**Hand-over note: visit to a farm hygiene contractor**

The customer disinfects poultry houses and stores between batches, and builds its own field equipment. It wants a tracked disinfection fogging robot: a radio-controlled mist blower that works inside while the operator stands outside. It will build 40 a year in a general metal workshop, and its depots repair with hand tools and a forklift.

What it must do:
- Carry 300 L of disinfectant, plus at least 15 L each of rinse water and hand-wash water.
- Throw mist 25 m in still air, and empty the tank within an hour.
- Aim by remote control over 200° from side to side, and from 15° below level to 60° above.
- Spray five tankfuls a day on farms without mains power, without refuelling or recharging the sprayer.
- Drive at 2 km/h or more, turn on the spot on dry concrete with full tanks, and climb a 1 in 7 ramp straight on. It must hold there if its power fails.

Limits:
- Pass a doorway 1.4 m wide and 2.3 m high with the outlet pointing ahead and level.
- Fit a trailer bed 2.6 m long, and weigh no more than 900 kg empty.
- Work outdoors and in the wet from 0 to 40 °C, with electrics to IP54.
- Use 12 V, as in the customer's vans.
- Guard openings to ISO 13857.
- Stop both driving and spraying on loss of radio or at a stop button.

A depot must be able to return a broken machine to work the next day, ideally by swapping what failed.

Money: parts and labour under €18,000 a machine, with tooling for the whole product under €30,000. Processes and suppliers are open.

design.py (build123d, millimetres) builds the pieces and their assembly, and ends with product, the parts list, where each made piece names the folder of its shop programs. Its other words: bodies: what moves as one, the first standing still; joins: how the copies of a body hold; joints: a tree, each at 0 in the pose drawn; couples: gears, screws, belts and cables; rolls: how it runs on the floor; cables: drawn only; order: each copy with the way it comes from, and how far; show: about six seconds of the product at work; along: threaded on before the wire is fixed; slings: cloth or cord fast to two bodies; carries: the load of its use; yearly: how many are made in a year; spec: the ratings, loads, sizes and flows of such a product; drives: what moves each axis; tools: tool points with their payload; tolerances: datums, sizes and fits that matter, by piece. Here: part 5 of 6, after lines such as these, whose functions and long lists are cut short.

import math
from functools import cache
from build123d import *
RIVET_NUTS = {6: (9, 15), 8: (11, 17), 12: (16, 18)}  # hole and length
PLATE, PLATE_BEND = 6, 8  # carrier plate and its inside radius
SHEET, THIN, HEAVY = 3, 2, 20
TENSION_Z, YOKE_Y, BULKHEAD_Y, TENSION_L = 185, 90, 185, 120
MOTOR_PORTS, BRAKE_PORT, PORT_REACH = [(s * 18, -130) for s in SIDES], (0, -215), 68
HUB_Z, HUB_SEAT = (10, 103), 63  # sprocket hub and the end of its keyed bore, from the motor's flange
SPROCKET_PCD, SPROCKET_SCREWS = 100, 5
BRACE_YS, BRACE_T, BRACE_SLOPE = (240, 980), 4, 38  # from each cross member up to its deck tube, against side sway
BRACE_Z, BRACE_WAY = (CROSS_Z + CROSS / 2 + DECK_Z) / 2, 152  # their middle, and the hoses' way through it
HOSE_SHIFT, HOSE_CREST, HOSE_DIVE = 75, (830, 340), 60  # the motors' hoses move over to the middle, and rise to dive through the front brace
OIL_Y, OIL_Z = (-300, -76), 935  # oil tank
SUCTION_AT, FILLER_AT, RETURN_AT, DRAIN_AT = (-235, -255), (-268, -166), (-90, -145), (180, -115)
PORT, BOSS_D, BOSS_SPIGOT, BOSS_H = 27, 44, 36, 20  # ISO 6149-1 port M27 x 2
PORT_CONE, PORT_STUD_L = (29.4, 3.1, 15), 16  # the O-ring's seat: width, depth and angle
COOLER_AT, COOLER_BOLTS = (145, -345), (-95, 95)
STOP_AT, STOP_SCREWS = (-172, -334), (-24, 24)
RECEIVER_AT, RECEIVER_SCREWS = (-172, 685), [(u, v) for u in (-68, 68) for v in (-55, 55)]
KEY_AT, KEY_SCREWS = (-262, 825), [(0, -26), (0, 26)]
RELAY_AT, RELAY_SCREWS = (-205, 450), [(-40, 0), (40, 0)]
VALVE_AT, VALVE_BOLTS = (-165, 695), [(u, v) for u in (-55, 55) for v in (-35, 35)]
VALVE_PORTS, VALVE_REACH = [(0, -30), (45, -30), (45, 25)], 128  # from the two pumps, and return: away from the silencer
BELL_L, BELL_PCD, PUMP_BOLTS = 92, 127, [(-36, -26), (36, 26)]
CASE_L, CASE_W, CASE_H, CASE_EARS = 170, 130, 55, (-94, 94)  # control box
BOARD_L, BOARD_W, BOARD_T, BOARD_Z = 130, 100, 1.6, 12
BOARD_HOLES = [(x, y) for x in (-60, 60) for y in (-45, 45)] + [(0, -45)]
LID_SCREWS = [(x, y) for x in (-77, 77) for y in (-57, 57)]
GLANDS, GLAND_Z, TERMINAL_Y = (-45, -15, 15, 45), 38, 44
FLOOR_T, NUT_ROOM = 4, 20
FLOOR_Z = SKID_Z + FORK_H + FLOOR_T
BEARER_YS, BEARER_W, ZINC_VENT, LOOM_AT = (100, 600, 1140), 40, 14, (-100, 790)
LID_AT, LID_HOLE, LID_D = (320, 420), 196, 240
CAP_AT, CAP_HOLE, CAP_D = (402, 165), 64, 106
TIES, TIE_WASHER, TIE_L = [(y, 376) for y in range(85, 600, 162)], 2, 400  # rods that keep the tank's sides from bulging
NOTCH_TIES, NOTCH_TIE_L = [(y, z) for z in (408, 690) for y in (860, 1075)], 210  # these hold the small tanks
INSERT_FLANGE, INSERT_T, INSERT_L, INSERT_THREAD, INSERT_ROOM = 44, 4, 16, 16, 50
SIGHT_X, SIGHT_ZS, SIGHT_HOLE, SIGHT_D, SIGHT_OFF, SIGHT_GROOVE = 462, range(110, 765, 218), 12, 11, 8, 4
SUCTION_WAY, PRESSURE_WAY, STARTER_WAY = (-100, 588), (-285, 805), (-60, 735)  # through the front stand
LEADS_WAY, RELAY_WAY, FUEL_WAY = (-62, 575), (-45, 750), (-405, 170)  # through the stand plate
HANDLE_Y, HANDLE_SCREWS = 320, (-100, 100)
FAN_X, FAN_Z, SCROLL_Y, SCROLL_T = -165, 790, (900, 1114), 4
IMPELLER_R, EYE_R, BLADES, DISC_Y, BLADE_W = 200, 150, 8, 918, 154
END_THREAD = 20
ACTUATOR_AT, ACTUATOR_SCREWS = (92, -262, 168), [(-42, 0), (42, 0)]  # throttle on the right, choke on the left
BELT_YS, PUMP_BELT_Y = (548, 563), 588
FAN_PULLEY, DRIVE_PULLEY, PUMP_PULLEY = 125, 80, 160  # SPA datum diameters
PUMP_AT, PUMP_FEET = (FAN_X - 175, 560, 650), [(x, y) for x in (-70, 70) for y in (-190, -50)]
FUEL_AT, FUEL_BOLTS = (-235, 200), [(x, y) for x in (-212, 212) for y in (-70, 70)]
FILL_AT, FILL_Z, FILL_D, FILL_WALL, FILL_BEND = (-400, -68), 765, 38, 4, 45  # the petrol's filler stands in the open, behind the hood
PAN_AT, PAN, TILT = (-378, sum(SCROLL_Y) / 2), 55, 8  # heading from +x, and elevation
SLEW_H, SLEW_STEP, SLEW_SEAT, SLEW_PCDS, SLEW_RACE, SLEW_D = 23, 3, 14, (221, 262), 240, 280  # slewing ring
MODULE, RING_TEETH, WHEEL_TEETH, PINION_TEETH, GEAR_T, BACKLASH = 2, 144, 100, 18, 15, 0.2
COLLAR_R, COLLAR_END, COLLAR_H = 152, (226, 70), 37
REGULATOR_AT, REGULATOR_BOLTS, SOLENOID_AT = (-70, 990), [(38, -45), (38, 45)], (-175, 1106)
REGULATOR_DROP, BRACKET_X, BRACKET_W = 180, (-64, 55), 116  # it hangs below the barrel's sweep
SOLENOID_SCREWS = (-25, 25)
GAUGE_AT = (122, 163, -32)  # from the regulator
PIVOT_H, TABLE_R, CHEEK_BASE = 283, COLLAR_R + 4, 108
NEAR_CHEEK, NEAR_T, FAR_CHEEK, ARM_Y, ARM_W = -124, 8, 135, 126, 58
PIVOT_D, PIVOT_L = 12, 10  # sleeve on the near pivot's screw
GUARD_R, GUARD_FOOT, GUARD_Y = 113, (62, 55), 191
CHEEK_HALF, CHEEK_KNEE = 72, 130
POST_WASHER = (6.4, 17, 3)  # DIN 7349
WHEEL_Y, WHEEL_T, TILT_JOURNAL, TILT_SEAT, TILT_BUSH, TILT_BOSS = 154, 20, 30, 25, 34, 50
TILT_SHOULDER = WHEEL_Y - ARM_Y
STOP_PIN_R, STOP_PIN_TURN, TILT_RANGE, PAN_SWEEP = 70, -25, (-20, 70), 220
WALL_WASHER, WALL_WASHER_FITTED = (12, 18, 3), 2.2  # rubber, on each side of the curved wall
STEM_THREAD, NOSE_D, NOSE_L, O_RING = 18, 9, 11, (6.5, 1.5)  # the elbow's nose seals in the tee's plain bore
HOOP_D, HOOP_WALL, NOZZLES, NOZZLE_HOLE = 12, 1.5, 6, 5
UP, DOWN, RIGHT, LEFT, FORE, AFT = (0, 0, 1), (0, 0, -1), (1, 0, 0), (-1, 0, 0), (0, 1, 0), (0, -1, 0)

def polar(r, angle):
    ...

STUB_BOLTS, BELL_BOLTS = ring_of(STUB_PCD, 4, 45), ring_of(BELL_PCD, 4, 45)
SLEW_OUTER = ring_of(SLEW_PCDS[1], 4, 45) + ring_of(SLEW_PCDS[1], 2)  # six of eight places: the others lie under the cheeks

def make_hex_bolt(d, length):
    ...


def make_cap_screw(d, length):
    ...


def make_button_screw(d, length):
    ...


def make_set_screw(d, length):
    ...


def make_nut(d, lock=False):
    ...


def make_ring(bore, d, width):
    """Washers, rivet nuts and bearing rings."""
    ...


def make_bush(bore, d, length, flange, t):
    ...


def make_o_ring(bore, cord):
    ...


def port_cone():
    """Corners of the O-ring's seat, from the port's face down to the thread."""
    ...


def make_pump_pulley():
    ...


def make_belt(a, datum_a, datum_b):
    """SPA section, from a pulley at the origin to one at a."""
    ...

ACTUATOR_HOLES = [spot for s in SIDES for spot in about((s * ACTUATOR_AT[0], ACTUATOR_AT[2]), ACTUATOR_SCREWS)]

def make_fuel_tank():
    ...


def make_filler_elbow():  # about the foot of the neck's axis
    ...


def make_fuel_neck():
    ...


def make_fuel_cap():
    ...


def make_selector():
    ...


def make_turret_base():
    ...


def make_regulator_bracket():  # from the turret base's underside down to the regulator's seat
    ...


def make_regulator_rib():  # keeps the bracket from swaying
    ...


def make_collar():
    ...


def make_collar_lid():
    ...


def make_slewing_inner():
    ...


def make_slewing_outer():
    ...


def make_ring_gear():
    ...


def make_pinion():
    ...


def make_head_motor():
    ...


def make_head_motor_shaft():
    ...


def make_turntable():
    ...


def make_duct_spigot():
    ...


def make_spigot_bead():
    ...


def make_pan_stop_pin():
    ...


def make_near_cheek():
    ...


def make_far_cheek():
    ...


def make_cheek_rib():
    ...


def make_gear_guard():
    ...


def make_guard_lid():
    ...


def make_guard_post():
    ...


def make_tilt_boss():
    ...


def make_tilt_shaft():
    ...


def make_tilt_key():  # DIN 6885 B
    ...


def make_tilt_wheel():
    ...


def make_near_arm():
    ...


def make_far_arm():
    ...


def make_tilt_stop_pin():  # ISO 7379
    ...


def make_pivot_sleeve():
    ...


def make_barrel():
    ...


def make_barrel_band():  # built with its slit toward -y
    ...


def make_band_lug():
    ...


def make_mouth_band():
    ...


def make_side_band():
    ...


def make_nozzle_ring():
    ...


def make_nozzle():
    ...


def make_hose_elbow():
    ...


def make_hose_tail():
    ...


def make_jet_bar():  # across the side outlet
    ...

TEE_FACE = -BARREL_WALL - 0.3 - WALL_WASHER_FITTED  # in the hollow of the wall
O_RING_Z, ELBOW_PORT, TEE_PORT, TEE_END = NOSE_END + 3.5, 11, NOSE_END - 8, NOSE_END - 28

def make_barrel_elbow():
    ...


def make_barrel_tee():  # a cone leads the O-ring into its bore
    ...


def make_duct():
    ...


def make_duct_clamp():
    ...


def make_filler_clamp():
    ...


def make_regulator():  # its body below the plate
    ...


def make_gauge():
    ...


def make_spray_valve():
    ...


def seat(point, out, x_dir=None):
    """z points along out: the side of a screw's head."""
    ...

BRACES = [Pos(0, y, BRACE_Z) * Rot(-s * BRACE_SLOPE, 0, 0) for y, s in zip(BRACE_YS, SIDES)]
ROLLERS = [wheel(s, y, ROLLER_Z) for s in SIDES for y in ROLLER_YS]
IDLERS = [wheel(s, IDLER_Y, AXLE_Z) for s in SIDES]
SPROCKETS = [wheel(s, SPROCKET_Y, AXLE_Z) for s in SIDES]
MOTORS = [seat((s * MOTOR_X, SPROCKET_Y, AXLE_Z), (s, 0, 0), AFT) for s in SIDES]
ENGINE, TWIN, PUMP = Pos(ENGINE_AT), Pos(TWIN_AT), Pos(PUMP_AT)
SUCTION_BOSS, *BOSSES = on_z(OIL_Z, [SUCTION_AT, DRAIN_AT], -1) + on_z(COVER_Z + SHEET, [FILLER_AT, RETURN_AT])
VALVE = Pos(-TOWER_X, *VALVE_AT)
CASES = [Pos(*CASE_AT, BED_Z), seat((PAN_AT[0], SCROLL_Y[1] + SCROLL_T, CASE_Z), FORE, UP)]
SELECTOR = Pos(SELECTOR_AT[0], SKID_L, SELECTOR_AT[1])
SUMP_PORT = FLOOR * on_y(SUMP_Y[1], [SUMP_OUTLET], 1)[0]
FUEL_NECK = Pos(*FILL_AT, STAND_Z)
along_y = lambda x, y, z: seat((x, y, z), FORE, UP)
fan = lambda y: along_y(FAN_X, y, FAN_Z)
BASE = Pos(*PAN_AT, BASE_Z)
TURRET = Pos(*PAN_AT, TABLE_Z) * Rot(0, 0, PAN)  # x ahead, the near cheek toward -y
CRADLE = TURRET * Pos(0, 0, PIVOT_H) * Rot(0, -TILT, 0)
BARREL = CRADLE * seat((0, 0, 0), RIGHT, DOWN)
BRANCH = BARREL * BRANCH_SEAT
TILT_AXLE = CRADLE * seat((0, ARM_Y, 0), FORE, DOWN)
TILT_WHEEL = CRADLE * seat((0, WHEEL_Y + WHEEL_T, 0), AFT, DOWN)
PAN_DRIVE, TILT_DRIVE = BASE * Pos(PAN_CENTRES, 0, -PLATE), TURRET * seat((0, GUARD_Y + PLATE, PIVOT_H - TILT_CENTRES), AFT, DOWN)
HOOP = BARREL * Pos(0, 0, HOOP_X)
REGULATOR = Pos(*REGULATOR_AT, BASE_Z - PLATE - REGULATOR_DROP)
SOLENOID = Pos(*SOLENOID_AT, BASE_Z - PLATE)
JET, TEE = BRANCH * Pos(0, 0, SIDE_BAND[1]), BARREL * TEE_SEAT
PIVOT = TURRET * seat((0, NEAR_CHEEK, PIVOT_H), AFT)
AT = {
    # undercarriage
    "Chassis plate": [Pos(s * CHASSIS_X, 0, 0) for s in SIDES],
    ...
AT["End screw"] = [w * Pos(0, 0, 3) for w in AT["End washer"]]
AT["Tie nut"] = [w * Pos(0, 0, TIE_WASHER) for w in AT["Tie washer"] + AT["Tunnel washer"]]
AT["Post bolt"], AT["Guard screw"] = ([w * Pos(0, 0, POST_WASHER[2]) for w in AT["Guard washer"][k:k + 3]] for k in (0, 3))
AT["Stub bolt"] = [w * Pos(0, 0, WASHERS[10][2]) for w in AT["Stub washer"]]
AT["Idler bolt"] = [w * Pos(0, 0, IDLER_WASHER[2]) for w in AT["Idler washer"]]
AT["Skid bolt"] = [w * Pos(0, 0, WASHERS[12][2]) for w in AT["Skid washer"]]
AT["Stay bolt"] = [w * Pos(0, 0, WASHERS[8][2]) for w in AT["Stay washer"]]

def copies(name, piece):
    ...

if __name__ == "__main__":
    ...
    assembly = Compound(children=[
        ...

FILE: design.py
        along_y(PUMP_AT[0], PUMP_BELT_Y, PUMP_AT[2]) * make_pump_pulley(),  # Pump pulley-1
        Pos(FAN_X, PUMP_BELT_Y, FAN_Z) * make_belt((PUMP_AT[0] - FAN_X, PUMP_AT[2] - FAN_Z), DRIVE_PULLEY, PUMP_PULLEY),  # Pump belt-1
        Pos(*FUEL_AT, FLOOR_Z) * make_fuel_tank(),  # Fuel tank-1
        *copies("Fuel tank bolt", make_hex_bolt(8, 20)),  # Fuel tank bolt
        Pos(*FILL_AT, FILL_Z) * make_filler_elbow(),  # Filler elbow-1
        *copies("Filler clamp", make_filler_clamp()),  # Filler clamp
        FUEL_NECK * make_fuel_neck(),  # Fuel neck-1
        FUEL_NECK * make_fuel_cap(),  # Fuel cap-1
        *copies("Fuel neck screw", make_button_screw(5, 10)),  # Fuel neck screw
        SELECTOR * make_selector(),  # Selector valve-1
        *copies("Selector screw", make_cap_screw(6, 16)),  # Selector screw
        BASE * make_turret_base(),  # Turret base-1
        REGULATOR * make_regulator_bracket(),  # Regulator bracket-1
        REGULATOR * Pos(BRACKET_X[0] + PLATE, (BRACKET_W - PLATE) / 2, 0) * make_regulator_rib(),  # Regulator rib-1
        BASE * make_collar(),  # Collar-1
        BASE * Pos(0, 0, COLLAR_H) * make_collar_lid(),  # Collar lid-1
        REGULATOR * make_regulator(),  # Pressure regulator-1
        REGULATOR * Pos(GAUGE_AT) * make_gauge(),  # Pressure gauge-1
        SOLENOID * make_spray_valve(),  # Spray valve-1
        *copies("Regulator screw", make_cap_screw(6, 16)),  # Regulator screw
        BASE * make_slewing_inner(),  # Slewing ring inner-1
        BASE * Rot(0, 0, PAN) * make_slewing_outer(),  # Slewing ring outer-1
        *copies("Slewing screw", make_cap_screw(6, 20)),  # Slewing screw
        TURRET * Pos(0, 0, -PLATE - GEAR_T) * make_ring_gear(),  # Ring gear-1
        TURRET * make_turntable(),  # Turntable-1
        *copies("Turntable screw", make_cap_screw(6, 35)),  # Turntable screw
        *copies("Pan stop pin", make_pan_stop_pin()),  # Pan stop pin
        TURRET * make_duct_spigot(),  # Duct spigot-1
        TURRET * make_spigot_bead(),  # Spigot bead-1
        TURRET * Pos(0, NEAR_CHEEK, 0) * make_near_cheek(),  # Near cheek-1
        TURRET * Pos(0, FAR_CHEEK, 0) * make_far_cheek(),  # Far cheek-1
        TURRET * Pos(-CHEEK_HALF, FAR_CHEEK, 0) * make_cheek_rib(),  # Cheek rib-1
        TURRET * seat((0, FAR_CHEEK, PIVOT_H), FORE) * make_tilt_boss(),  # Tilt boss-1
        TURRET * seat((0, FAR_CHEEK, PIVOT_H), FORE) * make_bush(TILT_JOURNAL, TILT_BUSH, 18, 42, 2),  # Far bush-1
        TURRET * Pos(0, FAR_CHEEK + PLATE, 0) * make_gear_guard(),  # Gear guard-1
        *copies("Guard post", make_guard_post()),  # Guard post
        *copies("Grease screw", make_button_screw(6, 10)),  # Grease screw
        *copies("Guard washer", make_ring(*POST_WASHER)),  # Guard washer
        *copies("Post bolt", make_hex_bolt(6, 16)),  # Post bolt
        TURRET * Pos(0, GUARD_Y, 0) * make_guard_lid(),  # Guard lid-1
        *copies("Guard screw", make_button_screw(6, 16)),  # Guard screw
        *copies("Head motor", make_head_motor()),  # Head motor
        *copies("Head motor shaft", make_head_motor_shaft()),  # Head motor shaft
        *copies("Pinion", make_pinion()),  # Pinion
        *copies("Pinion set screw", make_set_screw(6, 6)),  # Pinion set screw
        *copies("Gearmotor screw", make_cap_screw(6, 16)),  # Gearmotor screw
        CRADLE * Pos(0, -ARM_Y - PLATE / 2, 0) * make_near_arm(),  # Near arm-1
        CRADLE * Pos(0, ARM_Y + PLATE / 2, 0) * make_far_arm(),  # Far arm-1
        BARREL * Rot(0, 0, 90) * make_barrel_band(),  # Barrel band-1
        *copies("Band lug", make_band_lug()),  # Band lug
        *copies("Clamp bolt", make_hex_bolt(6, 40)),  # Clamp bolt
        *copies("Clamp nut", make_nut(6, lock=True)),  # Clamp nut
        CRADLE * seat((0, -ARM_Y, 0), AFT) * make_bush(PIVOT_D, 14, 5, 20, 1),  # Near bush-1
        PIVOT * make_pivot_sleeve(),  # Pivot sleeve-1
        PIVOT * Pos(0, 0, PIVOT_L) * make_ring(8.4, 16, 1.6),  # Pivot washer-1
        PIVOT * Pos(0, 0, PIVOT_L + 1.6) * make_button_screw(8, 20),  # Pivot screw-1
        TILT_AXLE * make_tilt_shaft(),  # Tilt shaft-1
        TILT_AXLE * Pos(TILT_SEAT / 2 - 4, 0, TILT_SHOULDER) * make_tilt_key(),  # Tilt key-1
        TILT_WHEEL * make_tilt_wheel(),  # Tilt wheel-1
        TILT_WHEEL * Pos(*polar(STOP_PIN_R, STOP_PIN_TURN), WHEEL_T) * make_tilt_stop_pin(),  # Tilt stop pin-1
        BARREL * make_barrel(),  # Barrel-1
        *copies("Barrel screw", make_button_screw(5, 16)),  # Barrel screw
        *copies("Barrel nut", make_nut(5, lock=True)),  # Barrel nut
        BARREL * make_mouth_band(),  # Mouth band-1
        BRANCH * make_side_band(),  # Side band-1
        *copies("Band screw", make_button_screw(5, 16)),  # Band screw
        *copies("Band nut", make_nut(5, lock=True)),  # Band nut
        HOOP * make_nozzle_ring(),  # Nozzle ring-1
        *copies("Nozzle", make_nozzle()),  # Nozzle
        *copies("Hose elbow", make_hose_elbow()),  # Hose elbow
        *copies("Hose tail", make_hose_tail()),  # Hose tail
        JET * make_jet_bar(),  # Jet bar-1
        TEE * make_barrel_elbow(),  # Barrel elbow-1
        TEE * make_barrel_tee(),  # Barrel tee-1
        TEE * Pos(0, 0, O_RING_Z) * make_o_ring(*O_RING),  # Elbow O-ring-1
        *copies("Wall washer", make_ring(*WALL_WASHER)),  # Wall washer
        TURRET * make_duct(),  # Air duct-1
        *copies("Duct clamp", make_duct_clamp()),  # Duct clamp
    ])


# ---------------------------------------------------------------- the product

def every(*names):
    return [f"{name}-{k + 1}" for name in names for k in range(len(AT.get(name, [0])))]


def some(name, *numbers):
    return [f"{name}-{n}" for n in numbers]


def made(material, finish, *names):
    return {name: {"folder": name.lower().replace(" ", "_"), "material": material, "finish": finish} for name in names}


def standard(size, *names, finish="zinc steel"):
    return {name: {"bought": size, "finish": finish} for name in names}


def unit(bought, material, finish, grams, threads=(), **more):
    return {"bought": bought, "material": material, "finish": finish, "grams": grams, **({"threads": list(threads)} if threads else {}),
            **more}


COARSE = {3: 0.5, 4: 0.7, 5: 0.8, 6: 1, 8: 1.25, 10: 1.5, 12: 1.75, PORT: 2}


def thread(d, axis, a, b, spots=((0, 0),), male=False, pitch=None):
    point = lambda at, u, v: {"x": [at, u, v], "y": [u, at, v], "z": [u, v, at]}[axis]
    return [{"male": male, "d": d, "pitch": pitch or COARSE[d], "from": point(a, *spot), "to": point(b, *spot)} for spot in spots]


def joined(kind, *pairs):
    """Each of the first copies to each of the second."""
    listed = lambda names: every(names) if isinstance(names, str) else names
    return [[a, b, kind] for first, second in pairs for a in listed(first) for b in listed(second)]


def paired(kind, first, second):
    """Copies of two pieces in their order; each of the second takes its share of the first."""
    a, b = every(first), every(second)
    return [[name, b[k * len(b) // len(a)], kind] for k, name in enumerate(a)]


def put(copies_, way=UP, travel=300, **more):
    return {"put": every(copies_) if isinstance(copies_, str) else copies_, "from": list(way), "travel": travel, **more}


def first(*names):
    return {"put": list(names)}


def group(name, *steps):
    return {"group": name, "steps": list(steps)}


def z_of(place):
    return tuple(round(v, 6) for v in place.z_axis.direction)


def opposite(way):
    return tuple(-v for v in way)


def drive_in(name, numbers=None, travel=45):
    """Screws and nuts, each along its own axis; those that point the same way share a step."""
    ways = {}
    for k, place in enumerate(AT[name], 1):
        if numbers is None or k in numbers:
            ways.setdefault(z_of(place), []).append(f"{name}-{k}")
    return [put(names, way, travel) for way, names in ways.items()]


def spot(frame, x, y, z):
    return [round(v, 1) for v in (frame * Pos(x, y, z)).position]


def heading(frame, way):
    return list(z_of(frame * seat((0, 0, 0), way)))


S235, S355, C45, SS304, SS316 = "mild steel S235", "structural steel S355", "steel C45", "stainless steel 304", "stainless steel 316"
BLACK, RED, GALVANISED = "#141416 paint", "#c8313c paint", "zinc steel"
DRIVE_ENGINE = "petrol engine, single cylinder 408 cm3, 10.4 kW 3600 rpm, 28 N m, electric start, 12 V alternator"
SPRAYER_ENGINE = "petrol engine, twin cylinder 570 cm3, 13.4 kW 3600 rpm, 38 N m, electric start, 12 V alternator"
TRACK_MOTOR = "hydraulic orbital motor 315 cm3, 560 N m at 130 bar, 175 bar intermittent, with spring-applied brake 600 N m, SAE A, 32 mm keyed shaft"
OIL_PUMP_NAME = "tandem hydraulic gear pump 7.8 + 4.3 cm3, 200 bar"
LIQUID_PUMP = "diaphragm pump 30 L/min 40 bar with 3:1 gearbox"
HEAD_MOTOR = "worm gear motor 12 V 40 W, 210:1, 14 rpm, 10 N m, 17 N m peak, self-locking, suppressed, absolute multi-turn SSI encoder"
SLEWING_RING = "four-point ball slewing ring bearing 200 x 280 x 26 with centring spigots, sealed"
FAN_UNIT = "flanged ball bearing unit 30 mm, two bolts at 90.5 mm, sealed"
COOLER_NAME = "oil cooler with 12 V 60 W fan, thermostat and elbows"
STOP_NAME = "emergency stop station, two normally closed contacts, 10 A, IP65"
LAMP_NAME = "LED work lamp 12 V 27 W, IP67"
CASE_NAME = "die-cast enclosure 170 x 130 x 59, IP65, with glands, blanking plugs and vent"
PORT_STUD = thread(PORT, "z", port_cone()[-1][1], -PORT_STUD_L, male=True)

# Every screw and plain nut goes in with medium thread lock, but for the hood's bolts and what lock nuts hold.
pieces = {
    **made(S235, BLACK, "Chassis plate", "Cross member", "Right beam", "Left beam", "Motor pad", "Motor web", "Bulkhead", "Beam web", "Track slide",
           "Deck tube", "Deck tab", "Bumper riser", "Bumper arm", "Bumper gusset", "Bumper bar", "Engine plate", "Tower foot", "Tower tie",
           "Fork arm", "Fork yoke", "Right tower plate", "Left tower plate", "Oil trough", "Oil tank lid", "Oil boss", "Heat shield",
           "Tower panel", "Battery box", "Battery box lid", "Carrier battery clamp", "Sprayer battery clamp", "Inlet guard", "Belt cover",
           "Engine bed", "Inlet plate", "Inlet collar", "Intake duct", "Intake cheek", "Suction boss", "Oil cover", "Silencer screen",
           "Inlet spigot", "Chassis brace"),
    **made(S235, "steel", "Oil baffle", "Drop pipe"),  # bare, in the oil
    **made("rubber NBR", "black rubber", "Oil gasket"),
    **made(S355, BLACK, "Idler hub", "Idler disc"),
    **made("wear steel 450 HB", BLACK, "Sprocket"),
    **made("alloy steel 42CrMo4", BLACK, "Sprocket hub"),
    **made(C45, BLACK, "Roller", "Support stub"),
    **made(C45, GALVANISED, "Idler axle", "Roller axle", "Ring gear", "Tilt wheel", "Pinion", "Pivot sleeve", "Guard post"),
    **made("alloy steel 42CrMo4", GALVANISED, "Fan shaft"),
    **made("stainless steel 303", "stainless steel", "Wheel spacer"),
    **made(S235, GALVANISED, "Right fork tube", "Left fork tube", "Skid bearer", "Skid floor", "Rear stand", "Front stand", "Stand side",
           "Stand gusset", "Shaft guard", "Stand plate", "Stand rib", "Front bearer", "Fuel wall", "Skid shim", "Exhaust shield", "Shield roof",
           "Engine rail", "Belt screen"),
    **made(S235, RED, "Scroll back", "Scroll wrap", "Outlet wall", "Scroll front", "Impeller hub", "Impeller disc", "Impeller blade",
           "Impeller ring", "Turret base", "Collar", "Collar lid", "Turntable", "Duct spigot", "Near cheek", "Far cheek", "Tilt boss",
           "Gear guard", "Guard lid", "Near arm", "Far arm", "Barrel band", "Pan stop pin", "Spigot bead", "Band lug", "Cheek rib",
           "Regulator bracket", "Regulator rib",
           "Scroll stay"),
    **made(S355, RED, "Tilt shaft"),
    **made(SS304, "stainless steel", "Tank strap", "Side band", "Nozzle ring", "Jet bar"),
    **made(SS304, RED, "Mouth band"),
    **made(S235, "#3a3a3c paint", "Hood mesh"),
    **made("HDPE", "#45a552 plastic", "Main tank"),
    **made("HDPE", "black plastic", "Long tie sleeve"),
    **made("HDPE", "#dcd8cc plastic", "Rinse tank"),
    **made("HDPE", "#d9b23a plastic", "Wash tank"),
    **made("HDPE", "#c8313c plastic", "Hood", "Barrel"),
    **made("FR4", "green", "Controller board"),
    **standard("BEARING 6204", "Wheel bearing outer", "Wheel bearing inner", finish="steel"),
    **standard("BEARING 6205", "Hub bearing outer", "Hub bearing inner", finish="steel"),
    **standard(f"ISO4017 M16x{TENSION_L}", "Tension screw"),
    **standard("ISO4017 M16x120", "Jack bolt"),
    **standard("ISO4017 M12x30", "Skid bolt"),
    **standard("ISO4017 M12x25", "Roller bolt"),
    **standard("ISO4017 M10x40", "Engine bolt"),
    **standard("ISO4017 M10x35", "Sprocket bolt"),
    **standard("ISO4017 M10x30", "Fan bearing bolt", "Idler bolt"),
    **standard("ISO4017 M10x25", "Stub bolt"),
    **standard("ISO4017 M10x16", "Tower bolt"),
    **standard("ISO4017 M8x45", "Rail bolt"),
    **standard("ISO4017 M8x25", "Mount bolt", "Strap bolt"),
    **standard("ISO4017 M8x20", "Valve block bolt", "End screw", "Pump foot bolt", "Fuel tank bolt", "Stay bolt"),
    **standard("ISO4017 M8x16", "Cooler bolt", "Tank bolt", "Stand bolt", "Scroll bolt"),
    **standard("ISO4017 M6x40", "Clamp bolt"),
    **standard("ISO4017 M6x16", "Hood bolt", "Post bolt"),
    **standard("ISO4762 M12x30", "Motor screw"),
    **standard("ISO4762 M8x25", "Bell housing bolt", "Oil pump bolt"),
    **standard("ISO4762 M8x20", "Hub screw"),
    **standard("ISO4762 M6x35", "Turntable screw"),
    **standard("ISO4762 M6x20", "Slewing screw"),
    **standard("ISO4762 M6x16", "Gearmotor screw", "Selector screw", "Regulator screw", "Sprayer box screw"),
    **standard("ISO4762 M6x12", "Carrier box screw", "Handle screw"),
    **standard("ISO4762 M6x10", "Actuator screw"),
    **standard("ISO4762 M5x16", "Stop box screw"),
    **standard("ISO4762 M5x12", "Run box screw"),
    **standard("ISO4762 M4x12", "Box lid screw"),
    **standard("ISO4762 M3x8", "Board screw"),
    **standard("ISO7380 M8x20", "Pivot screw"),
    **standard("ISO7380 M6x16", "Guard screw", "Lamp screw", "Strap screw"),
    **standard("ISO7380 M6x12", "Oil cover screw"),
    **standard("ISO7380 M6x10", "Panel screw", "Battery box screw", "Grease screw"),
    **standard("ISO7380 M5x25", "Relay box screw"),
    **standard("ISO7380 M5x16", "Receiver screw", "Mesh screw", "Barrel screw", "Band screw"),
    **standard("ISO7380 M5x10", "Fuel neck screw"),
    **standard("ISO7380 M5x8", "Shroud screw"),
    **standard("ISO7380 M4x8", "Inlet screw", "Cover screw"),
    **standard("ISO4026 M6x6", "Insert set screw", "Pinion set screw"),
    **standard("ISO7089 M12", "Skid washer"),

    **standard("ISO7089 M10", "Stub washer"),
    **standard("ISO7089 M8", "Pivot washer", "Stay washer"),
    **standard("ROD M6x200", "Battery rod"),
    **standard("ISO4032 M16", "Tension nut", "Jack nut"),
    **standard("ISO4032 M10", "Stub nut"),
    **standard("ISO4032 M8", "Stand nut"),
    **standard("ISO4032 M6", "Scroll nut"),
    **standard("ISO7040 M10", "Engine nut", "Fan bearing nut"),
    **standard("ISO7040 M6", "Battery nut", "Lamp nut", "Clamp nut"),
    **standard("ISO7040 M5", "Mesh nut", "Barrel nut", "Band nut"),
    "Tie rod": {"bought": f"ROD M8x{TIE_L}", "material": SS316, "finish": "stainless steel"},
    "Short tie rod": {"bought": f"ROD M8x{NOTCH_TIE_L}", "material": SS316, "finish": "stainless steel"},
    "Tie nut": {"bought": "ISO4032 M8", "material": SS316, "finish": "stainless steel"},
    "Tie washer": unit("penny washer 8.4 x 40 x 2", SS316, "stainless steel", 19),
    "Tunnel washer": unit("plate washer 8.4 x 100 x 2", SS316, "stainless steel", 124),
    "Tank washer": unit("plate washer 8.4 x 70 x 4", "steel", "zinc steel", 119),
    "Intake seal": unit("self-adhesive EPDM foam strip 20 x 16", "foam", "black rubber", 50),
    "Strap buffer": unit("rubber buffer ring 8.4 x 16 x 8", "rubber EPDM", "black rubber", 2),
    **{name: unit(f"grommet {bore} mm for {t} mm sheet", "rubber EPDM", "black rubber", bore // 4) for name, bore, t in (
        ("Large grommet", 24, FLOOR_T), ("Small grommet", 14, FLOOR_T), ("Hose grommet", 12, THIN), ("Lead grommet", 6, THIN),
        ("Panel grommet", 6, SHEET), ("Suction grommet", 30, FLOOR_T))},
    "Brace edge trim": unit(f"U-channel edge trim for {BRACE_T} mm sheet, 500 long", "rubber CR", "black rubber", 25),
    "Rubber track": unit("rubber track 180 x 72 x 43, steel cords and bars", "rubber NR", "black rubber", 27000),
    "Track motor": unit(TRACK_MOTOR, "cast iron", BLACK, 10500),
    "Track motor shaft": unit(TRACK_MOTOR, "steel", "steel", 1100, thread(8, "z", HUB_SEAT - 2, HUB_SEAT - 2 - END_THREAD)),
    "Guard washer": unit("thick washer DIN 7349 6.4 x 17 x 3", "steel", "zinc steel", 5),
    "Idler washer": unit("thick washer DIN 7349 10.5 x 25 x 4", "steel", "zinc steel", 13),
    "Hub washer": unit("shaft end washer 8.4 x 42 x 4", "steel", "zinc steel", 42),
    "Wheel seal": unit("shaft seal DIN 3760 AS 28 x 47 x 7", "rubber NBR", "black rubber", 14),
    "Hub seal": unit("shaft seal DIN 3760 AS 25 x 52 x 7", "rubber NBR", "black rubber", 18),
    "Drive engine": unit(DRIVE_ENGINE, "aluminium", "#8d9094 paint", 22800, thread(8, "y", 0, -20, BELL_BOLTS)),
    "Drive engine cowl": unit(DRIVE_ENGINE, "steel", "#18181a paint", 11000),
    "Drive engine crankshaft": unit(DRIVE_ENGINE, "steel", "steel", 1200),
    "Jaw coupling": unit("jaw coupling 25.4 / 12 mm, keyed, 60 N m", "aluminium", "aluminium", 450),
    "Bell housing": unit("bell housing for a 1 inch engine shaft and a group 1 pump", "aluminium", "aluminium", 1300,
                         thread(8, "y", BELL_L, BELL_L - 14, PUMP_BOLTS)),
    "Oil pump": unit(OIL_PUMP_NAME, "aluminium", "aluminium", 2400),
    "Oil pump shaft": unit(OIL_PUMP_NAME, "steel", "steel", 180),
    "Valve block": unit("two-section flow-sharing proportional valve, 12 V 1.5 A coils, 160 bar relief, hi-lo inlet unloading at 100 bar, "
                        "counterbalance and brake release valves", "aluminium", "aluminium", 7000, thread(8, "x", 0, 16, VALVE_BOLTS)),
    "Suction valve": unit("ball valve 3/4 inch, M27 x 2 stud with O-ring", "steel", "zinc steel", 500, PORT_STUD),
    "Suction strainer": unit("suction strainer 125 micron, 45 L/min, M27 x 2 stud", "steel", "zinc steel", 180,
                             thread(PORT, "z", 0, -PORT_STUD_L, male=True)),
    "Drain plug": unit("magnetic drain plug ISO 6149-4, M27 x 2 with O-ring", "steel", "zinc steel", 170, PORT_STUD),
    "Oil breather": unit("filler breather with dipstick, M27 x 2 stud with O-ring", "PA6", "black plastic", 120, PORT_STUD),
    "Return filter": unit("tank-top return filter 25 micron, M27 x 2 stud with O-ring", "aluminium", BLACK, 600, PORT_STUD),
    "Oil cooler": unit(COOLER_NAME, "aluminium", "#1c1c1f paint", 5500, thread(8, "z", 0, 14, [(x, 0) for x in COOLER_BOLTS])),
    "Cooler elbow": unit(COOLER_NAME, "steel", "zinc steel", 200),
    "Cooler thermostat": unit(COOLER_NAME, "brass", "#6b6250 plastic", 120),
    "Stop box": unit(STOP_NAME, "PC", "#2a2a2c plastic", 90, thread(5, "z", 0, 12, [(x, 0) for x in STOP_SCREWS])),
    "Stop box lid": unit(STOP_NAME, "PC", "#e8d23c plastic", 60),
    "Emergency stop button": unit(STOP_NAME, "PC", "#d01820 plastic", 40),
    "Work lamp": unit(LAMP_NAME, "aluminium", BLACK, 450),
    "Lamp lens": unit(LAMP_NAME, "PC", "#d8dde0 plastic", 40),
    "Radio receiver": unit("radio remote control receiver 868 MHz 12 V, CAN output, stop relay 20 A, IP65", "PA6", "#e2a01e plastic", 900,
                           thread(5, "x", 0, -12, RECEIVER_SCREWS)),
    "Key switch": unit("ignition key switch box 12 V with 25 A main fuse", "PC", "#e4e4e0 plastic", 250,
                       thread(5, "x", 0, -12, KEY_SCREWS)),
    "Relay box": unit("relay box 12 V with start and ignition relays, IP65", "PC", "#e4e4e0 plastic", 300, thread(5, "x", 0, -12, RELAY_SCREWS)),
    "Sprayer relay box": unit("relay box 12 V with 15 A fuse, start relay and change-over run relay, IP65", "PC", "#e4e4e0 plastic", 320,
                              thread(5, "x", 0, -12, RELAY_SCREWS)),
    "Carrier battery": unit("lead-acid starter battery 12 V 35 Ah", "PP", "black plastic", 9500),
    "Sprayer battery": unit("lead-acid starter battery 12 V 60 Ah, with terminal covers", "PP", "black plastic", 14500),
    "Control box": unit(CASE_NAME, "aluminium", "grey paint", 600,
                        thread(4, "z", CASE_H, CASE_H - 12, LID_SCREWS) + thread(3, "z", BOARD_Z, 4, BOARD_HOLES)),
    "Control box lid": unit("lid with gasket for the " + CASE_NAME, "aluminium", "grey paint", 230),
    "Rivet nut": unit("countersunk rivet nut M12", "steel", "zinc steel", 14, thread(12, "z", 0, RIVET_NUTS[12][1])),
    "Floor rivet nut": unit("countersunk rivet nut M8", "steel", "zinc steel", 6, thread(8, "z", 0, RIVET_NUTS[8][1])),
    "Small rivet nut": unit("countersunk rivet nut M6", "steel", "zinc steel", 4, thread(6, "z", 0, RIVET_NUTS[6][1])),
    "Tank insert": unit("flanged spin-weld boss with a closed stainless insert M8", "HDPE", "black plastic", 22,
                        thread(8, "z", -INSERT_T, INSERT_THREAD - INSERT_T)),
    "Sump outlet": unit("spin-weld hose tail 25 mm", "HDPE", "black plastic", 16),
    "Tank outlet": unit("spin-weld hose tail 19 mm", "HDPE", "black plastic", 12),
    "Wash tap": unit("spin-weld hand-wash tap", "HDPE", "black plastic", 30),
    "Rinse neck": unit("spin-weld filler neck 48 mm, natural", "HDPE", "#dcd8cc plastic", 60, thread(48, "z", 72, 59, male=True, pitch=4)),
    "Wash neck": unit("spin-weld filler neck 48 mm, yellow", "HDPE", "#d9b23a plastic", 60, thread(48, "z", 72, 59, male=True, pitch=4)),
    "Filler cap": unit("vented screw cap 48 mm", "PP", "black plastic", 25, thread(48, "z", 59, 72, pitch=4)),
    "Lid ring": unit("weld-in tank neck 240 mm with fill basket", "HDPE", "black plastic", 700,
                     thread(LID_D, "z", 26, 6, male=True, pitch=8)),
    "Tank lid": unit("tank lid 255 mm with breather", "PP", "#222224 plastic", 450, thread(LID_D, "z", 6, 26, pitch=8)),
    "Cap ring": unit("weld-in tank neck 106 mm", "HDPE", "black plastic", 110, thread(CAP_D, "z", 26, 6, male=True, pitch=6)),
    "Tank cap": unit("tank lid 116 mm", "PP", "#222224 plastic", 90, thread(CAP_D, "z", 6, 26, pitch=6)),
    "Sight tube": unit("soft PVC level gauge hose 11 x 8, plugged below", "PVC", "#24502c plastic", 55, tube=SIGHT_D),
    "Sight fitting": unit("weld-in level gauge tee for 11 mm hose", "HDPE", "#24502c plastic", 6),
    "Sight clip": unit("weld-in eye for 11 mm hose", "HDPE", "#24502c plastic", 5),
    "Hood handle": unit("bow handle, 200 mm centres", "PA6-GF30", "black plastic", 90,
                        thread(6, "z", 0, 9, [(x, 0) for x in HANDLE_SCREWS])),
    "Fan key": unit("parallel key DIN 6885 A 8 x 7 x 45", "steel", "steel", 19),
    "Tilt key": unit("parallel key DIN 6885 B 8 x 7 x 20, filed to clear the washer", "steel", "steel", 8),
    "Fan bearing housing": unit(FAN_UNIT, "cast iron", "#2b4a7a paint", 450),
    "Fan bearing insert": unit(FAN_UNIT, "steel", "steel", 250, thread(6, "x", 21, 15, [(0, 31)])),
    "Fan pulley": unit("V-belt pulley SPA 125, two grooves, 25 mm keyed bore", "cast iron", "blackened steel", 2000),
    "Drive pulley": unit("V-belt pulley SPA 80, one groove, 25 mm keyed bore", "cast iron", "blackened steel", 750),
    "Pump pulley": unit("V-belt pulley SPA 160, one groove, 20 mm keyed bore", "cast iron", "blackened steel", 2000),
    "Centrifugal clutch": unit("centrifugal clutch with SPA 125 pulley, 1 inch keyed bore, 50 N m", "steel", "zinc steel", 4200),
    "Fan belt": unit("cogged V-belt XPA 950, EPDM, to 120 C", "rubber EPDM", "black rubber", 100),
    "Pump belt": unit("cogged V-belt XPA 832, EPDM, to 120 C", "rubber EPDM", "black rubber", 100),
    "End washer": unit("shaft end washer 8.4 x 32 x 3", "steel", "zinc steel", 18),
    "Sprayer engine": unit(SPRAYER_ENGINE, "aluminium", "#2a2a2c paint", 36700,
                           thread(6, "y", ACTUATOR_AT[1], ACTUATOR_AT[1] + 8, ACTUATOR_HOLES)),
    "Sprayer engine crankshaft": unit(SPRAYER_ENGINE, "steel", "steel", 1300, thread(8, "y", 84, 64)),
    "Throttle actuator": unit("proportional throttle actuator 12 V 12 W, 20 mm, spring return to idle, IP65", "steel", "zinc steel", 450),
    "Choke solenoid": unit("choke solenoid 12 V 10 W, 20 mm, spring return, IP65", "steel", "zinc steel", 400),
    "Liquid pump": unit(LIQUID_PUMP, "aluminium", "aluminium", 7500),
    "Liquid pump shaft": unit(LIQUID_PUMP, "steel", "steel", 400,
                              thread(8, "y", PUMP_BELT_Y - PUMP_AT[1] + 14, PUMP_BELT_Y - PUMP_AT[1] - 6)),
    "Fuel tank": unit("fuel tank 22 L with 38 mm filler spigot, breather and pick-up", "HDPE", "#c9ccce plastic", 2400),
    "Filler elbow": unit("fuel filler hose, moulded 90 degree elbow, 38 mm", "rubber NBR", "black rubber", 160),
    "Filler clamp": unit("worm-drive hose clamp 40 to 60 mm", SS304, "stainless steel", 25),
    "Fuel neck": unit("flanged fuel filler neck, 38 mm tail, with breather port", "aluminium", "aluminium", 150,
                      thread(52, "z", 50, 36, male=True, pitch=3)),
    "Fuel cap": unit("vented fuel cap 52 mm with gasket", "PA6", "black plastic", 35, thread(52, "z", 36, 50, pitch=3)),
    "Selector valve": unit("three-way suction valve with drain and 50 mesh filter", "PP", "black plastic", 900),
    "Pressure regulator": unit("pressure regulator 0 to 40 bar with lever", "PA6-GF30", "#26262a plastic", 1700,
                               thread(6, "z", 0, -14, REGULATOR_BOLTS)
                               + thread(12, "z", GAUGE_AT[2], GAUGE_AT[2] - 14, [GAUGE_AT[:2]], pitch=1.5)),
    "Pressure gauge": unit("pressure gauge 63 mm, 0 to 60 bar, M12 x 1.5", "stainless steel 304", "stainless steel", 250,
                           thread(12, "z", 0, -11, male=True, pitch=1.5)),
    "Spray valve": unit("solenoid valve 12 V 12 W, 40 bar, normally shut, with pressure switch", "PP", "black plastic", 420,
                        thread(6, "z", 0, -14, [(x, 10) for x in SOLENOID_SCREWS])),
    "Slewing ring inner": unit(SLEWING_RING, "steel", "steel", 2450),
    "Slewing ring outer": unit(SLEWING_RING, "steel", "steel", 2700,
                               thread(6, "z", SLEW_STEP + SLEW_H, SLEW_STEP + SLEW_H - 16, SLEW_OUTER)),
    "Head motor": unit(HEAD_MOTOR, "aluminium", "#303034 paint", 1400),
    "Head motor shaft": unit(HEAD_MOTOR, "steel", "steel", 150),
    "Far bush": unit("flanged polymer bush 30 x 34 x 20", "acetal (POM)", "#4a4a4a plastic", 6),
    "Near bush": unit("flanged polymer bush 12 x 14 x 6", "acetal (POM)", "#4a4a4a plastic", 1),
    "Tilt stop pin": unit("shoulder screw ISO 7379 12 x 12, M10", "alloy steel 42CrMo4", "zinc steel", 35,
                          thread(10, "z", 0, -16, male=True)),
    "Nozzle": unit("anti-drip hollow cone nozzle 0.8 mm, ceramic tip, with solder-on holder", "stainless steel 304", "stainless steel", 28),
    "Hose elbow": unit("solder-on hose elbow 8 mm", "stainless steel 304", "stainless steel", 25),
    "Hose tail": unit("solder-on hose tail 5 mm", "stainless steel 304", "stainless steel", 5),
    "Barrel elbow": unit("bulkhead hose elbow, M12 x 1.5 stem with O-ring nose, 60 bar", SS304, "stainless steel", 48,
                         thread(12, "z", 0, -STEM_THREAD, male=True, pitch=1.5)),
    "Barrel tee": unit("hose tee with M12 x 1.5 socket and sealing bore, 60 bar", SS304, "stainless steel", 60,
                       thread(12, "z", TEE_FACE, -STEM_THREAD - 2, pitch=1.5)),
    "Elbow O-ring": {"bought": "ORING {}x{}".format(*O_RING), "material": "rubber FKM", "finish": "black rubber"},
    "Wall washer": unit("rubber sealing washer 12 x 18 x 3", "rubber EPDM", "black rubber", 0.5),
    "Air duct": unit("flexible air hose 208 mm, coated fabric on a wire helix", "fabric", "#1e1e20 plastic", 700),
    "Duct clamp": unit("worm-drive hose clamp 200 to 220 mm", "stainless steel 304", "stainless steel", 120, flexible=True),
}

HANDS = ("right", "left")
ROLLER_NAMES = [f"{hand} roller {k}" for hand in HANDS for k in (1, 2, 3)]
bearing_pair = lambda name, wheel_number: some(name, 2 * wheel_number - 1, 2 * wheel_number)
pressed_in = lambda wheel_number: bearing_pair("Wheel bearing outer", wheel_number) + bearing_pair("Wheel seal", wheel_number)
SPROCKET_PIECES = ("Sprocket", "Sprocket hub", "Hub bearing outer", "Hub seal", "Hub washer", "Hub screw", "Track motor shaft")
TURRET_PIECES = every("Slewing ring outer", "Ring gear", "Turntable", "Turntable screw", "Pan stop pin", "Duct spigot", "Spigot bead",
                      "Near cheek", "Far cheek", "Tilt boss", "Far bush", "Gear guard", "Guard post", "Guard lid", "Guard screw",
                      "Pivot sleeve", "Pivot washer", "Pivot screw", "Air duct", "Cheek rib", "Guard washer", "Post bolt", "Grease screw"
                      ) + ["Head motor-2", "Duct clamp-1", "Lead grommet-2"] + some("Gearmotor screw", 4, 5, 6)
BARREL_PIECES = every("Near arm", "Far arm", "Barrel band", "Near bush", "Tilt shaft", "Tilt key", "Tilt wheel", "Tilt stop pin", "Barrel",
                      "Barrel screw", "Barrel nut", "Mouth band", "Side band", "Band screw", "Band nut", "Nozzle ring", "Nozzle",
                      "Hose elbow", "Hose tail", "Jet bar", "Barrel elbow", "Barrel tee", "Band lug", "Clamp bolt", "Clamp nut",
                      "Elbow O-ring", "Wall washer"
                      ) + ["End washer-5", "End screw-5", "Duct clamp-2"]

bodies = {
    "frame": ["Chassis plate-1"],
    **{f"{hand} sprocket": [f"{name}-{k}" for name in SPROCKET_PIECES]
       + every("Sprocket bolt")[SPROCKET_SCREWS * (k - 1):SPROCKET_SCREWS * k] for k, hand in enumerate(HANDS, 1)},
    **{f"{hand} idler": [f"Idler hub-{k}", f"Idler disc-{k}", *pressed_in(len(ROLLERS) + k)] for k, hand in enumerate(HANDS, 1)},
    **{name: [f"Roller-{k}", *pressed_in(k)] for k, name in enumerate(ROLLER_NAMES, 1)},
    "oil pump drive": every("Drive engine crankshaft", "Jaw coupling", "Oil pump shaft"),
    "clutch": every("Sprayer engine crankshaft", "Centrifugal clutch") + ["End washer-4", "End screw-4"],
    "fan": every("Fan shaft", "Fan key", "Fan bearing insert", "Insert set screw", "Fan pulley", "Drive pulley", "Impeller hub",
                 "Impeller disc", "Impeller blade", "Impeller ring")
    + some("End washer", 1, 2) + some("End screw", 1, 2),
    "pump pulley": every("Liquid pump shaft", "Pump pulley") + ["End washer-3", "End screw-3"],
    "turret": TURRET_PIECES,
    "barrel": BARREL_PIECES,
    **{f"{axis} pinion": [f"Head motor shaft-{k}", f"Pinion-{k}", f"Pinion set screw-{k}"] for k, axis in enumerate(("pan", "tilt"), 1)},
}

BEAMS, FORK_TUBES = every("Right beam", "Left beam"), every("Right fork tube", "Left fork tube")
TOWER_PLATES = every("Right tower plate", "Left tower plate")
SCROLL_CHEEKS, ARMS = every("Scroll back", "Scroll front"), every("Near arm", "Far arm")

joins = [
    # MAG fillet welds: undercarriage
    *joined("weld", ("Chassis plate", every("Cross member", "Chassis brace", "Deck tube", "Engine plate")), ("Cross member", BEAMS),
            ("Bumper riser", ["Deck tube-2"]), ("Bumper arm", "Bumper bar"), ("Engine plate", every("Tower foot", "Tower tie")),
            ("Tower tie", "Tower foot"), (some("Deck tab", 1, 3), ["Deck tube-1"]), (some("Deck tab", 2, 4), ["Deck tube-2"])),
    *[[f"{name}-{k}", beam, "weld"] for name in ("Motor pad", "Motor web", "Bulkhead", "Track slide") for k, beam in enumerate(BEAMS, 1)],
    *paired("weld", "Motor web", "Motor pad"), *[[f"Motor pad-{k}", f"Beam web-{2 * k}", "weld"] for k in (1, 2)],
    *joined("weld", (BEAMS[:1], some("Beam web", 1, 2) + some("Stub nut", 1, 2, 3, 4)),
            (BEAMS[1:], some("Beam web", 3, 4) + some("Stub nut", 5, 6, 7, 8))),
    *paired("weld", "Bumper gusset", "Bumper riser"), *paired("weld", "Bumper gusset", "Bumper arm"),
    *paired("weld", "Bumper arm", "Bumper riser"),
    *paired("weld", "Chassis brace", "Cross member"), *paired("weld", "Chassis brace", "Deck tube"),
    *paired("weld", "Fork arm", "Fork yoke"), *paired("weld", "Idler disc", "Idler hub"),
    # tower, with oil-tight seams round its tank
    *joined("weld", (TOWER_PLATES, every("Oil trough", "Oil tank lid")),
            ("Oil trough", every("Oil tank lid", "Heat shield", "Silencer screen", "Oil baffle", "Suction boss") + ["Oil boss-1"]),
            ("Left tower plate", "Oil baffle"), ("Oil cover", some("Oil boss", 2, 3)), ("Drop pipe", ["Oil boss-3"]),
            ("Battery box", "Battery box lid")),
    # skid
    *joined("weld", (FORK_TUBES, every("Skid bearer", "Front bearer", "Skid floor")), ("Stand side", "Fuel wall"),
            ("Skid floor", every("Skid bearer", "Front bearer", "Rear stand", "Front stand", "Stand side", "Stand gusset", "Fuel wall")),
            ("Rear stand", every("Stand side", "Stand gusset") + some("Stand nut", 1, 2)), ("Fuel wall", ["Stand gusset-1", *some("Stand nut", 3, 4)]),
            ("Front stand", every("Stand side", "Stand gusset", "Shaft guard") + some("Stand nut", 5, 6)),
            ("Stand plate", every("Stand rib", "Engine rail"))),
    *paired("weld", "Stand rib", "Engine rail"),
    *joined("weld", ("Intake duct", "Intake cheek"), ("Exhaust shield", every("Shield roof", "Belt screen"))),
    # blower
    *joined("weld", (SCROLL_CHEEKS, every("Scroll wrap", "Outlet wall", "Turret base")),
            ("Turret base", every("Scroll wrap", "Outlet wall", "Collar", "Regulator bracket", "Regulator rib")),
            ("Regulator bracket", "Regulator rib"), ("Outlet wall", "Scroll wrap"), ("Scroll front", "Scroll nut"),
            ("Collar", "Collar lid"), ("Impeller disc", every("Impeller hub", "Impeller blade")), ("Impeller blade", every("Impeller hub", "Impeller ring")),
            ("Inlet collar", every("Inlet plate", "Inlet guard")), ("Inlet plate", "Inlet spigot"), ("Scroll back", "Scroll stay"),
            (["Scroll stay-1"], some("Stand nut", 7, 8)), (["Scroll stay-2"], some("Stand nut", 9, 10))),
    # head
    *joined("weld", ("Turntable", every("Duct spigot", "Near cheek", "Far cheek", "Cheek rib", "Pan stop pin")), ("Duct spigot", "Spigot bead"),
            ("Far cheek", every("Tilt boss", "Gear guard", "Cheek rib")), ("Barrel band", ARMS + every("Band lug")), ("Far arm", "Tilt shaft")),
    # TIG welds on stainless
    *joined("weld", ("Mouth band", "Nozzle ring"), ("Side band", "Jet bar")),
    *joined("solder", ("Nozzle ring", every("Nozzle")[:NOZZLES] + every("Hose elbow")),
            ("Jet bar", every("Nozzle")[NOZZLES:] + every("Hose tail"))),
    # spin and hot-air welds in polyethylene
    *joined("weld", ("Main tank", ["Tank outlet-1", *some("Tank insert", 1, 2, 3, 4)]),
            ("Main tank", every("Sump outlet", "Sight fitting", "Sight clip", "Long tie sleeve", "Lid ring", "Cap ring")),
            ("Rinse tank", ["Tank outlet-2", "Rinse neck-1", *some("Tank insert", 5, 6)]),
            ("Wash tank", ["Wash tap-1", "Wash neck-1", *some("Tank insert", 7, 8)])),
    *[[ring, hub, "press"] for k, hub in enumerate(every("Roller", "Idler hub"), 1) for ring in pressed_in(k)],
    *paired("press", "Hub bearing outer", "Sprocket hub"), *paired("press", "Hub seal", "Sprocket hub"),
    # retaining compound seals each spacer on its axle, and keeps it from turning with the seal
    *[[spacer, pin, "glue"] for k, pin in enumerate(every("Roller axle", "Idler axle"), 1) for spacer in bearing_pair("Wheel spacer", k)],
    *joined("press", ("Tilt boss", "Far bush"), ("Near arm", "Near bush")),  # bushes are sold oversize, and drawn as fitted
    *joined("press", ("Sight fitting", "Sight tube")),
    *joined("crimp", (FORK_TUBES[:1], some("Rivet nut", 1, 2, 3, 4) + ["Small rivet nut-1"]),
            (FORK_TUBES[1:], some("Rivet nut", 5, 6, 7, 8)), ("Hood", some("Small rivet nut", 2, 3)),
            ("Skid floor", every("Floor rivet nut") + some("Small rivet nut", 4, 5)), ("Front bearer", some("Small rivet nut", 6, 7))),
    *joined("clamp", ("Barrel", "Barrel band")),
    *joined("glue", ("Hood mesh", "Intake seal")),
    *joined("clamp", ("Air duct", "Duct clamp")),  # each clamp squeezes a cuff onto its spigot, behind the bead
    *joined("clamp", ("Filler elbow", "Filler clamp")),
    *joined("glue", ("Work lamp", "Lamp lens")),  # by the lamp's maker
]


def hinge(name, moves, place, axis, on="frame", **more):
    return {"name": name, "type": "hinge", "on": on, "moves": moves, "at": spot(place, 0, 0, 0), "axis": list(axis), **more}


TILT_AXIS, AHEAD = heading(TURRET, AFT), 90 - PAN
joints = [
    *[hinge(f"{hand} track", f"{hand} sprocket", place, LEFT) for hand, place in zip(HANDS, SPROCKETS)],
    *[hinge(f"{hand} idler", f"{hand} idler", place, LEFT) for hand, place in zip(HANDS, IDLERS)],
    *[hinge(name, name, place, LEFT) for name, place in zip(ROLLER_NAMES, ROLLERS)],
    hinge("oil pump", "oil pump drive", ENGINE, FORE),
    hinge("fan", "fan", fan(DISC_Y), FORE),
    hinge("clutch", "clutch", TWIN, FORE),
    hinge("liquid pump", "pump pulley", PUMP, FORE),
    # In the sweep's last 60 degrees to the right the barrel passes over tank and regulator, and the controller stops it at -15 degrees;
    # in the last 10 it would meet the hood, and is kept 5 degrees up or more.
    hinge("pan", "turret", TURRET, UP, range=[AHEAD - PAN_SWEEP / 2, AHEAD + PAN_SWEEP / 2]),
    hinge("pan pinion", "pan pinion", PAN_DRIVE, UP),
    hinge("tilt", "barrel", CRADLE, TILT_AXIS, "turret", range=[TILT_RANGE[0] - TILT, TILT_RANGE[1] - TILT]),
    hinge("tilt pinion", "tilt pinion", TILT_DRIVE, TILT_AXIS, "turret"),
]

couples = [
    *[{"follows": f"{hand} idler", "drive": f"{hand} track", "between": [f"Idler disc-{k}", f"Sprocket-{k}"], "belt": f"Rubber track-{k}"}
      for k, hand in enumerate(HANDS, 1)],
    *[{"follows": name, "drive": f"{HANDS[k // 3]} track", "between": [f"Roller-{k + 1}", f"Sprocket-{k // 3 + 1}"],
       "belt": f"Rubber track-{k // 3 + 1}"} for k, name in enumerate(ROLLER_NAMES)],
    {"follows": "clutch", "drive": "fan", "between": ["Centrifugal clutch-1", "Fan pulley-1"], "belt": "Fan belt-1"},  # one of the two
    {"follows": "liquid pump", "drive": "fan", "between": ["Pump pulley-1", "Drive pulley-1"], "belt": "Pump belt-1"},
    {"follows": "pan pinion", "drive": "pan", "ratio": -RING_TEETH / PINION_TEETH, "between": ["Pinion-1", "Ring gear-1"]},
    {"follows": "tilt pinion", "drive": "tilt", "ratio": -WHEEL_TEETH / PINION_TEETH, "between": ["Pinion-2", "Tilt wheel-1"]},
]

# Up to 100 bar both pump sections feed the tracks: 2.4 km/h, 350 N m each. Above it, as in a spin turn, the small section is unloaded:
# 1.6 km/h, and 610 N m each at the relief's 160 bar less 18 of losses. Either way the pumps and the alternator take 24 N m at most.
# Spring-applied brakes hold the tracks whenever their valves are centred or a hose fails; self-locking worms hold the head
drives = [
    *[{"joint": f"{hand} track", "by": [f"Track motor-{k}", f"Track motor shaft-{k}"], "rated": 560, "peak": 610, "speed": 339,
       "brake": True} for k, hand in enumerate(HANDS, 1)],
    {"joint": "oil pump", "by": ["Drive engine-1", "Drive engine crankshaft-1"], "rated": 26, "peak": 28, "speed": 19200},
    {"joint": "fan", "by": ["Sprayer engine-1", "Sprayer engine crankshaft-1"], "rated": 33, "peak": 37, "speed": 20400},
    {"joint": "pan", "by": ["Head motor-1", "Head motor shaft-1"], "rated": 65, "peak": 115, "speed": 10.5, "brake": True},
    {"joint": "tilt", "by": ["Head motor-2", "Head motor shaft-2"], "rated": 50, "peak": 85, "speed": 15, "brake": True},
]



def run(d, start, *points, end, finish="black rubber"):
    """A cable that leaves its first point along start and reaches its last along end. A point is on the frame unless its body is named first."""
    named = [p if isinstance(p[0], str) else ("frame", p) for p in points]
    places = [Vector(p[1]) for p in named]
    ways = [start, *((b - a).normalized() + (c - b).normalized() for a, b, c in zip(places, places[1:], places[2:])), end]
    ways = [Vector(p[2] if len(p) > 2 else way).normalized() for p, way in zip(named, ways)]
    return {"d": d, "finish": finish,
            "through": [[p[0], [round(v, 1) for v in place], [round(v, 3) for v in way]] for p, place, way in zip(named, places, ways)]}


def via(name, number, way, aside=0, body="frame"):
    """Straight through a grommet, along its axis (way = 1) or against it."""
    place = AT[name][number - 1]
    return [(body, spot(place, aside, 0, way * z - 1.5), heading(place, (0, 0, way))) for z in (-6, 6)]


def lead(box, row, slot, *points, end):
    """From a terminal block of a controller board through its gland, in row 1 or -1."""
    case, x, out = CASES[box], GLANDS[slot], heading(CASES[box], (0, row, 0))
    cable = run(6, out, spot(case, x, row * (CASE_W / 2 + 18), GLAND_Z), *points, end=end)
    cable["through"][:0] = [["frame", spot(case, x, row * TERMINAL_Y, BOARD_Z + BOARD_T), heading(case, UP)],
                            ["frame", spot(case, x, row * (CASE_W / 2 - 2), GLAND_Z), out]]
    return cable


def motor_line(d, x, y, lane, motor, port, over=0):
    """From the valve block between the chassis plates, through both braces, and in a wide sweep to a port of a track motor."""
    middle, level = lane + HOSE_SHIFT, lambda v, z: ("frame", (middle, v, z + over), FORE)
    window, to = spot(BRACES[1], middle, 1.5 * over - 30, 0), spot(MOTORS[motor], PORT_REACH, *port)
    dive = Vector((to[0] - middle) / 200, 1, -math.tan(math.radians(HOSE_DIVE)))
    return run(d, DOWN, (x, y, VALVE_AT[1] - 68), (x + 30, y + 20, 530), (lane, -50 + over / 2, 425 + over), (middle - 20, 50, 325 + over),
               level(BRACE_YS[0] - 40, BRACE_Z), level(560, BRACE_Z), level(*HOSE_CREST),
               ("frame", window, dive), to, end=FORE)


on_turret = lambda x, y, z: ("turret", spot(TURRET, x, y, z))
on_barrel = lambda x, y, z: ("barrel", spot(CRADLE, x, y, z))
BARREL_AHEAD = z_of(BARREL)

# Supply rails
#   Carrier 12 V: 35 Ah battery and the drive engine's 20 A alternator; 16 mm2 to the starter, then the key box with its 25 A fuse.
#     Keyed: radio receiver 0.3 A, cooler fan 5 A through its thermostat, ignition of the drive engine.
#   Safe 12 V, 20 A: through the receiver's stop relay, which opens on radio loss or when the stop button breaks its coil's loop. The button's
#     second contact kills the drive engine's ignition. It feeds both controller boards, each behind its own 10 A fuse, so a stop centres
#     the drive valves, which puts the brakes on, shuts the spray valve, halts the head and drops the sprayer engine's run relay.
#   Sprayer 12 V: 60 Ah battery and the twin's 16 A alternator; 16 mm2 to its starter, 2.5 mm2 to its relay box with a 15 A fuse.
#     At rest the run relay's normally closed contact earths the twin's magneto. Only while J5 holds it in does it free the magneto and feed
#     the fuel solenoid and the start relay: a stop, radio loss, a broken lead or a blown fuse stops the engine.
#   5 V, 0.1 A on each board: microcontroller, CAN and the head's encoders.
# Drivers and inputs
#   Carrier board: J5 and J6 the two coils of each valve section (1.5 A, PWM), J7 the work lamp (2.3 A), J8 the engine's low-oil switch.
#   Sprayer board: J3 pan and J4 tilt (MOSFET bridge, 3.4 A rated, 6 A peak, and the absolute encoder's clock and data), J5 the twin's
#     run and start relays (0.15 A each), J6 its throttle (1 A, PWM: from idle, with the clutch open, to 3400 rpm) and its choke (0.8 A, for starting),
#     J7 the spray valve (1 A), J8 its pressure switch (empty tank).
#   Both: J1 supply, J2 CAN from the receiver. The terminals that a board doesn't use stay empty.
# The battery leads are single cores; every other lead is a sheathed cable that holds its own return core: 2.5 mm2 for the supplies,
#   1.5 mm2 for the loads. The plugs where the sprayer's loom parts from the carrier and the hoses' clips aren't drawn
cables = [
    # oil: tank, pumps, valve block, motors and their brakes, cooler, filter; the hoses keep 90 or more from the silencer
    run(34, DOWN, (*SUCTION_AT, OIL_Z - BOSS_H - 95), (-226, -257, 730), (-214, -250, 625), (-160, -170, 535), (-50, -98, 490), (85, -82, 485),
        end=RIGHT),
    run(16, UP, (140, -115, 545), (85, -112, 612), (-70, -125, 625), spot(VALVE, VALVE_REACH, *VALVE_PORTS[0]), end=LEFT),
    run(16, UP, (140, -49, 545), (85, -55, 620), (-70, -85, 640), spot(VALVE, VALVE_REACH, *VALVE_PORTS[1]), end=LEFT),
    motor_line(14, -300, -143, -115, 1, MOTOR_PORTS[0]), motor_line(14, -300, -187, -90, 1, MOTOR_PORTS[1]),
    motor_line(14, -255, -143, -60, 0, MOTOR_PORTS[0]), motor_line(14, -255, -187, -35, 0, MOTOR_PORTS[1]),
    motor_line(10, -300, -110, -102, 1, BRAKE_PORT, over=22), motor_line(10, -255, -110, -47, 0, BRAKE_PORT, over=22),
    run(20, RIGHT, spot(VALVE, VALVE_REACH, *VALVE_PORTS[2]), (-70, -78, 716), (110, -80, 716), (205, -150, 735), (225, -255, 805),
        (250, -345, 880), (295, -412, 1020), spot(AT["Cooler elbow"][1], 62, 0, 32), end=heading(AT["Cooler elbow"][1], LEFT)),
    run(18, DOWN, spot(AT["Cooler elbow"][0], 62, 0, 32), (-52, -315, 1170), spot(BOSSES[2], 0, -58, BOSS_H + 30), end=FORE),
    # disinfectant: tanks, selector, pump, regulator with its bypass, spray valve, up the pan axis to the tee, nozzle ring, side jet
    run(30, FORE, spot(SUMP_PORT, 0, 0, 36), spot(SELECTOR, 0, -BEARER_W - 25, 0), end=FORE),
    run(19, FORE, spot(AT["Tank outlet"][1], 0, 0, 30), (340, 1280, 812), (255, 1240, 655), spot(SELECTOR, 46, 45, 60), end=DOWN),
    run(30, AFT, spot(SELECTOR, -130, -5, 83), (42, 1060, 543), (36, 900, 545), (-48, 780, 574), *via("Suction grommet", 1, -1),
        ("frame", (SUCTION_WAY[0], 555, SUCTION_WAY[1]), AFT), (-133, 470, SUCTION_WAY[1]), spot(PUMP, 125, -125, -62), end=LEFT),
    run(14, UP, spot(PUMP, 72, -125, 45), (-278, 485, 790), (-288, 575, 816), *via("Small grommet", 1, 1), (-280, 790, 805), (-262, 856, 860),
        (-170, 858, 1080), spot(REGULATOR, 12, -90, -72), end=UP),
    run(16, DOWN, spot(REGULATOR, 12, -30, -72), spot(AT["Tank outlet"][0], 0, 0, 30), end=RIGHT),
    run(12, DOWN, spot(REGULATOR, 12, 90, -72), (-110, 1098, 1204), ("frame", (-162, 1116, 1262), UP), spot(SOLENOID, 32, 10, -52), end=UP),
    run(12, DOWN, spot(SOLENOID, -32, 10, -52), (-190, 1050, 1360), (-196, 978, 1265), *via("Hose grommet", 1, -1), (-355, 980, 1280),
        (*PAN_AT, 1420), on_turret(0, 0, 60),
        on_turret(45, 0, 235), on_barrel(200, 10, 15), ("barrel", spot(TEE, 28, 0, TEE_PORT)), end=heading(TEE, LEFT)),
    run(12, heading(TEE, LEFT), ("barrel", spot(TEE, -28, 0, ELBOW_PORT)), on_barrel(560, 30, 117),
        ("barrel", spot(AT["Hose elbow"][0], 17, 0, -16)), end=BARREL_AHEAD),
    run(8, heading(TEE, DOWN), ("barrel", spot(TEE, 0, 0, TEE_END)), on_barrel(400, 0, -10), ("barrel", spot(BRANCH, 0, 0, -150)),
        ("barrel", spot(AT["Hose tail"][0], 0, 0, 16)),
        end=z_of(BRANCH)),
    # petrol to the twin
    run(8, UP, (*FUEL_WAY, 816), *via("Small grommet", 3, 1), (-400, 178, 950), (-375, 205, 1105), (-310, 252, 1220), (-230, 260, 1235),
        end=RIGHT),
    run(8, AFT, (-320, 75, 783), ("frame", (-318, 20, 784), AFT), (-308, -26, 812), (-322, -58, 858),
        spot(FUEL_NECK, 40, 0, 16), end=LEFT),  # the tank's breather
    # batteries: plus to the starters, minus to the engine blocks
    run(7, FORE, (-203.5, -342, 531), (-195, -290, 518), (-110, -215, 440), (140, -200, 400), (270, -225, 430), (290, -320, 465), end=AFT,
        finish="red plastic"),
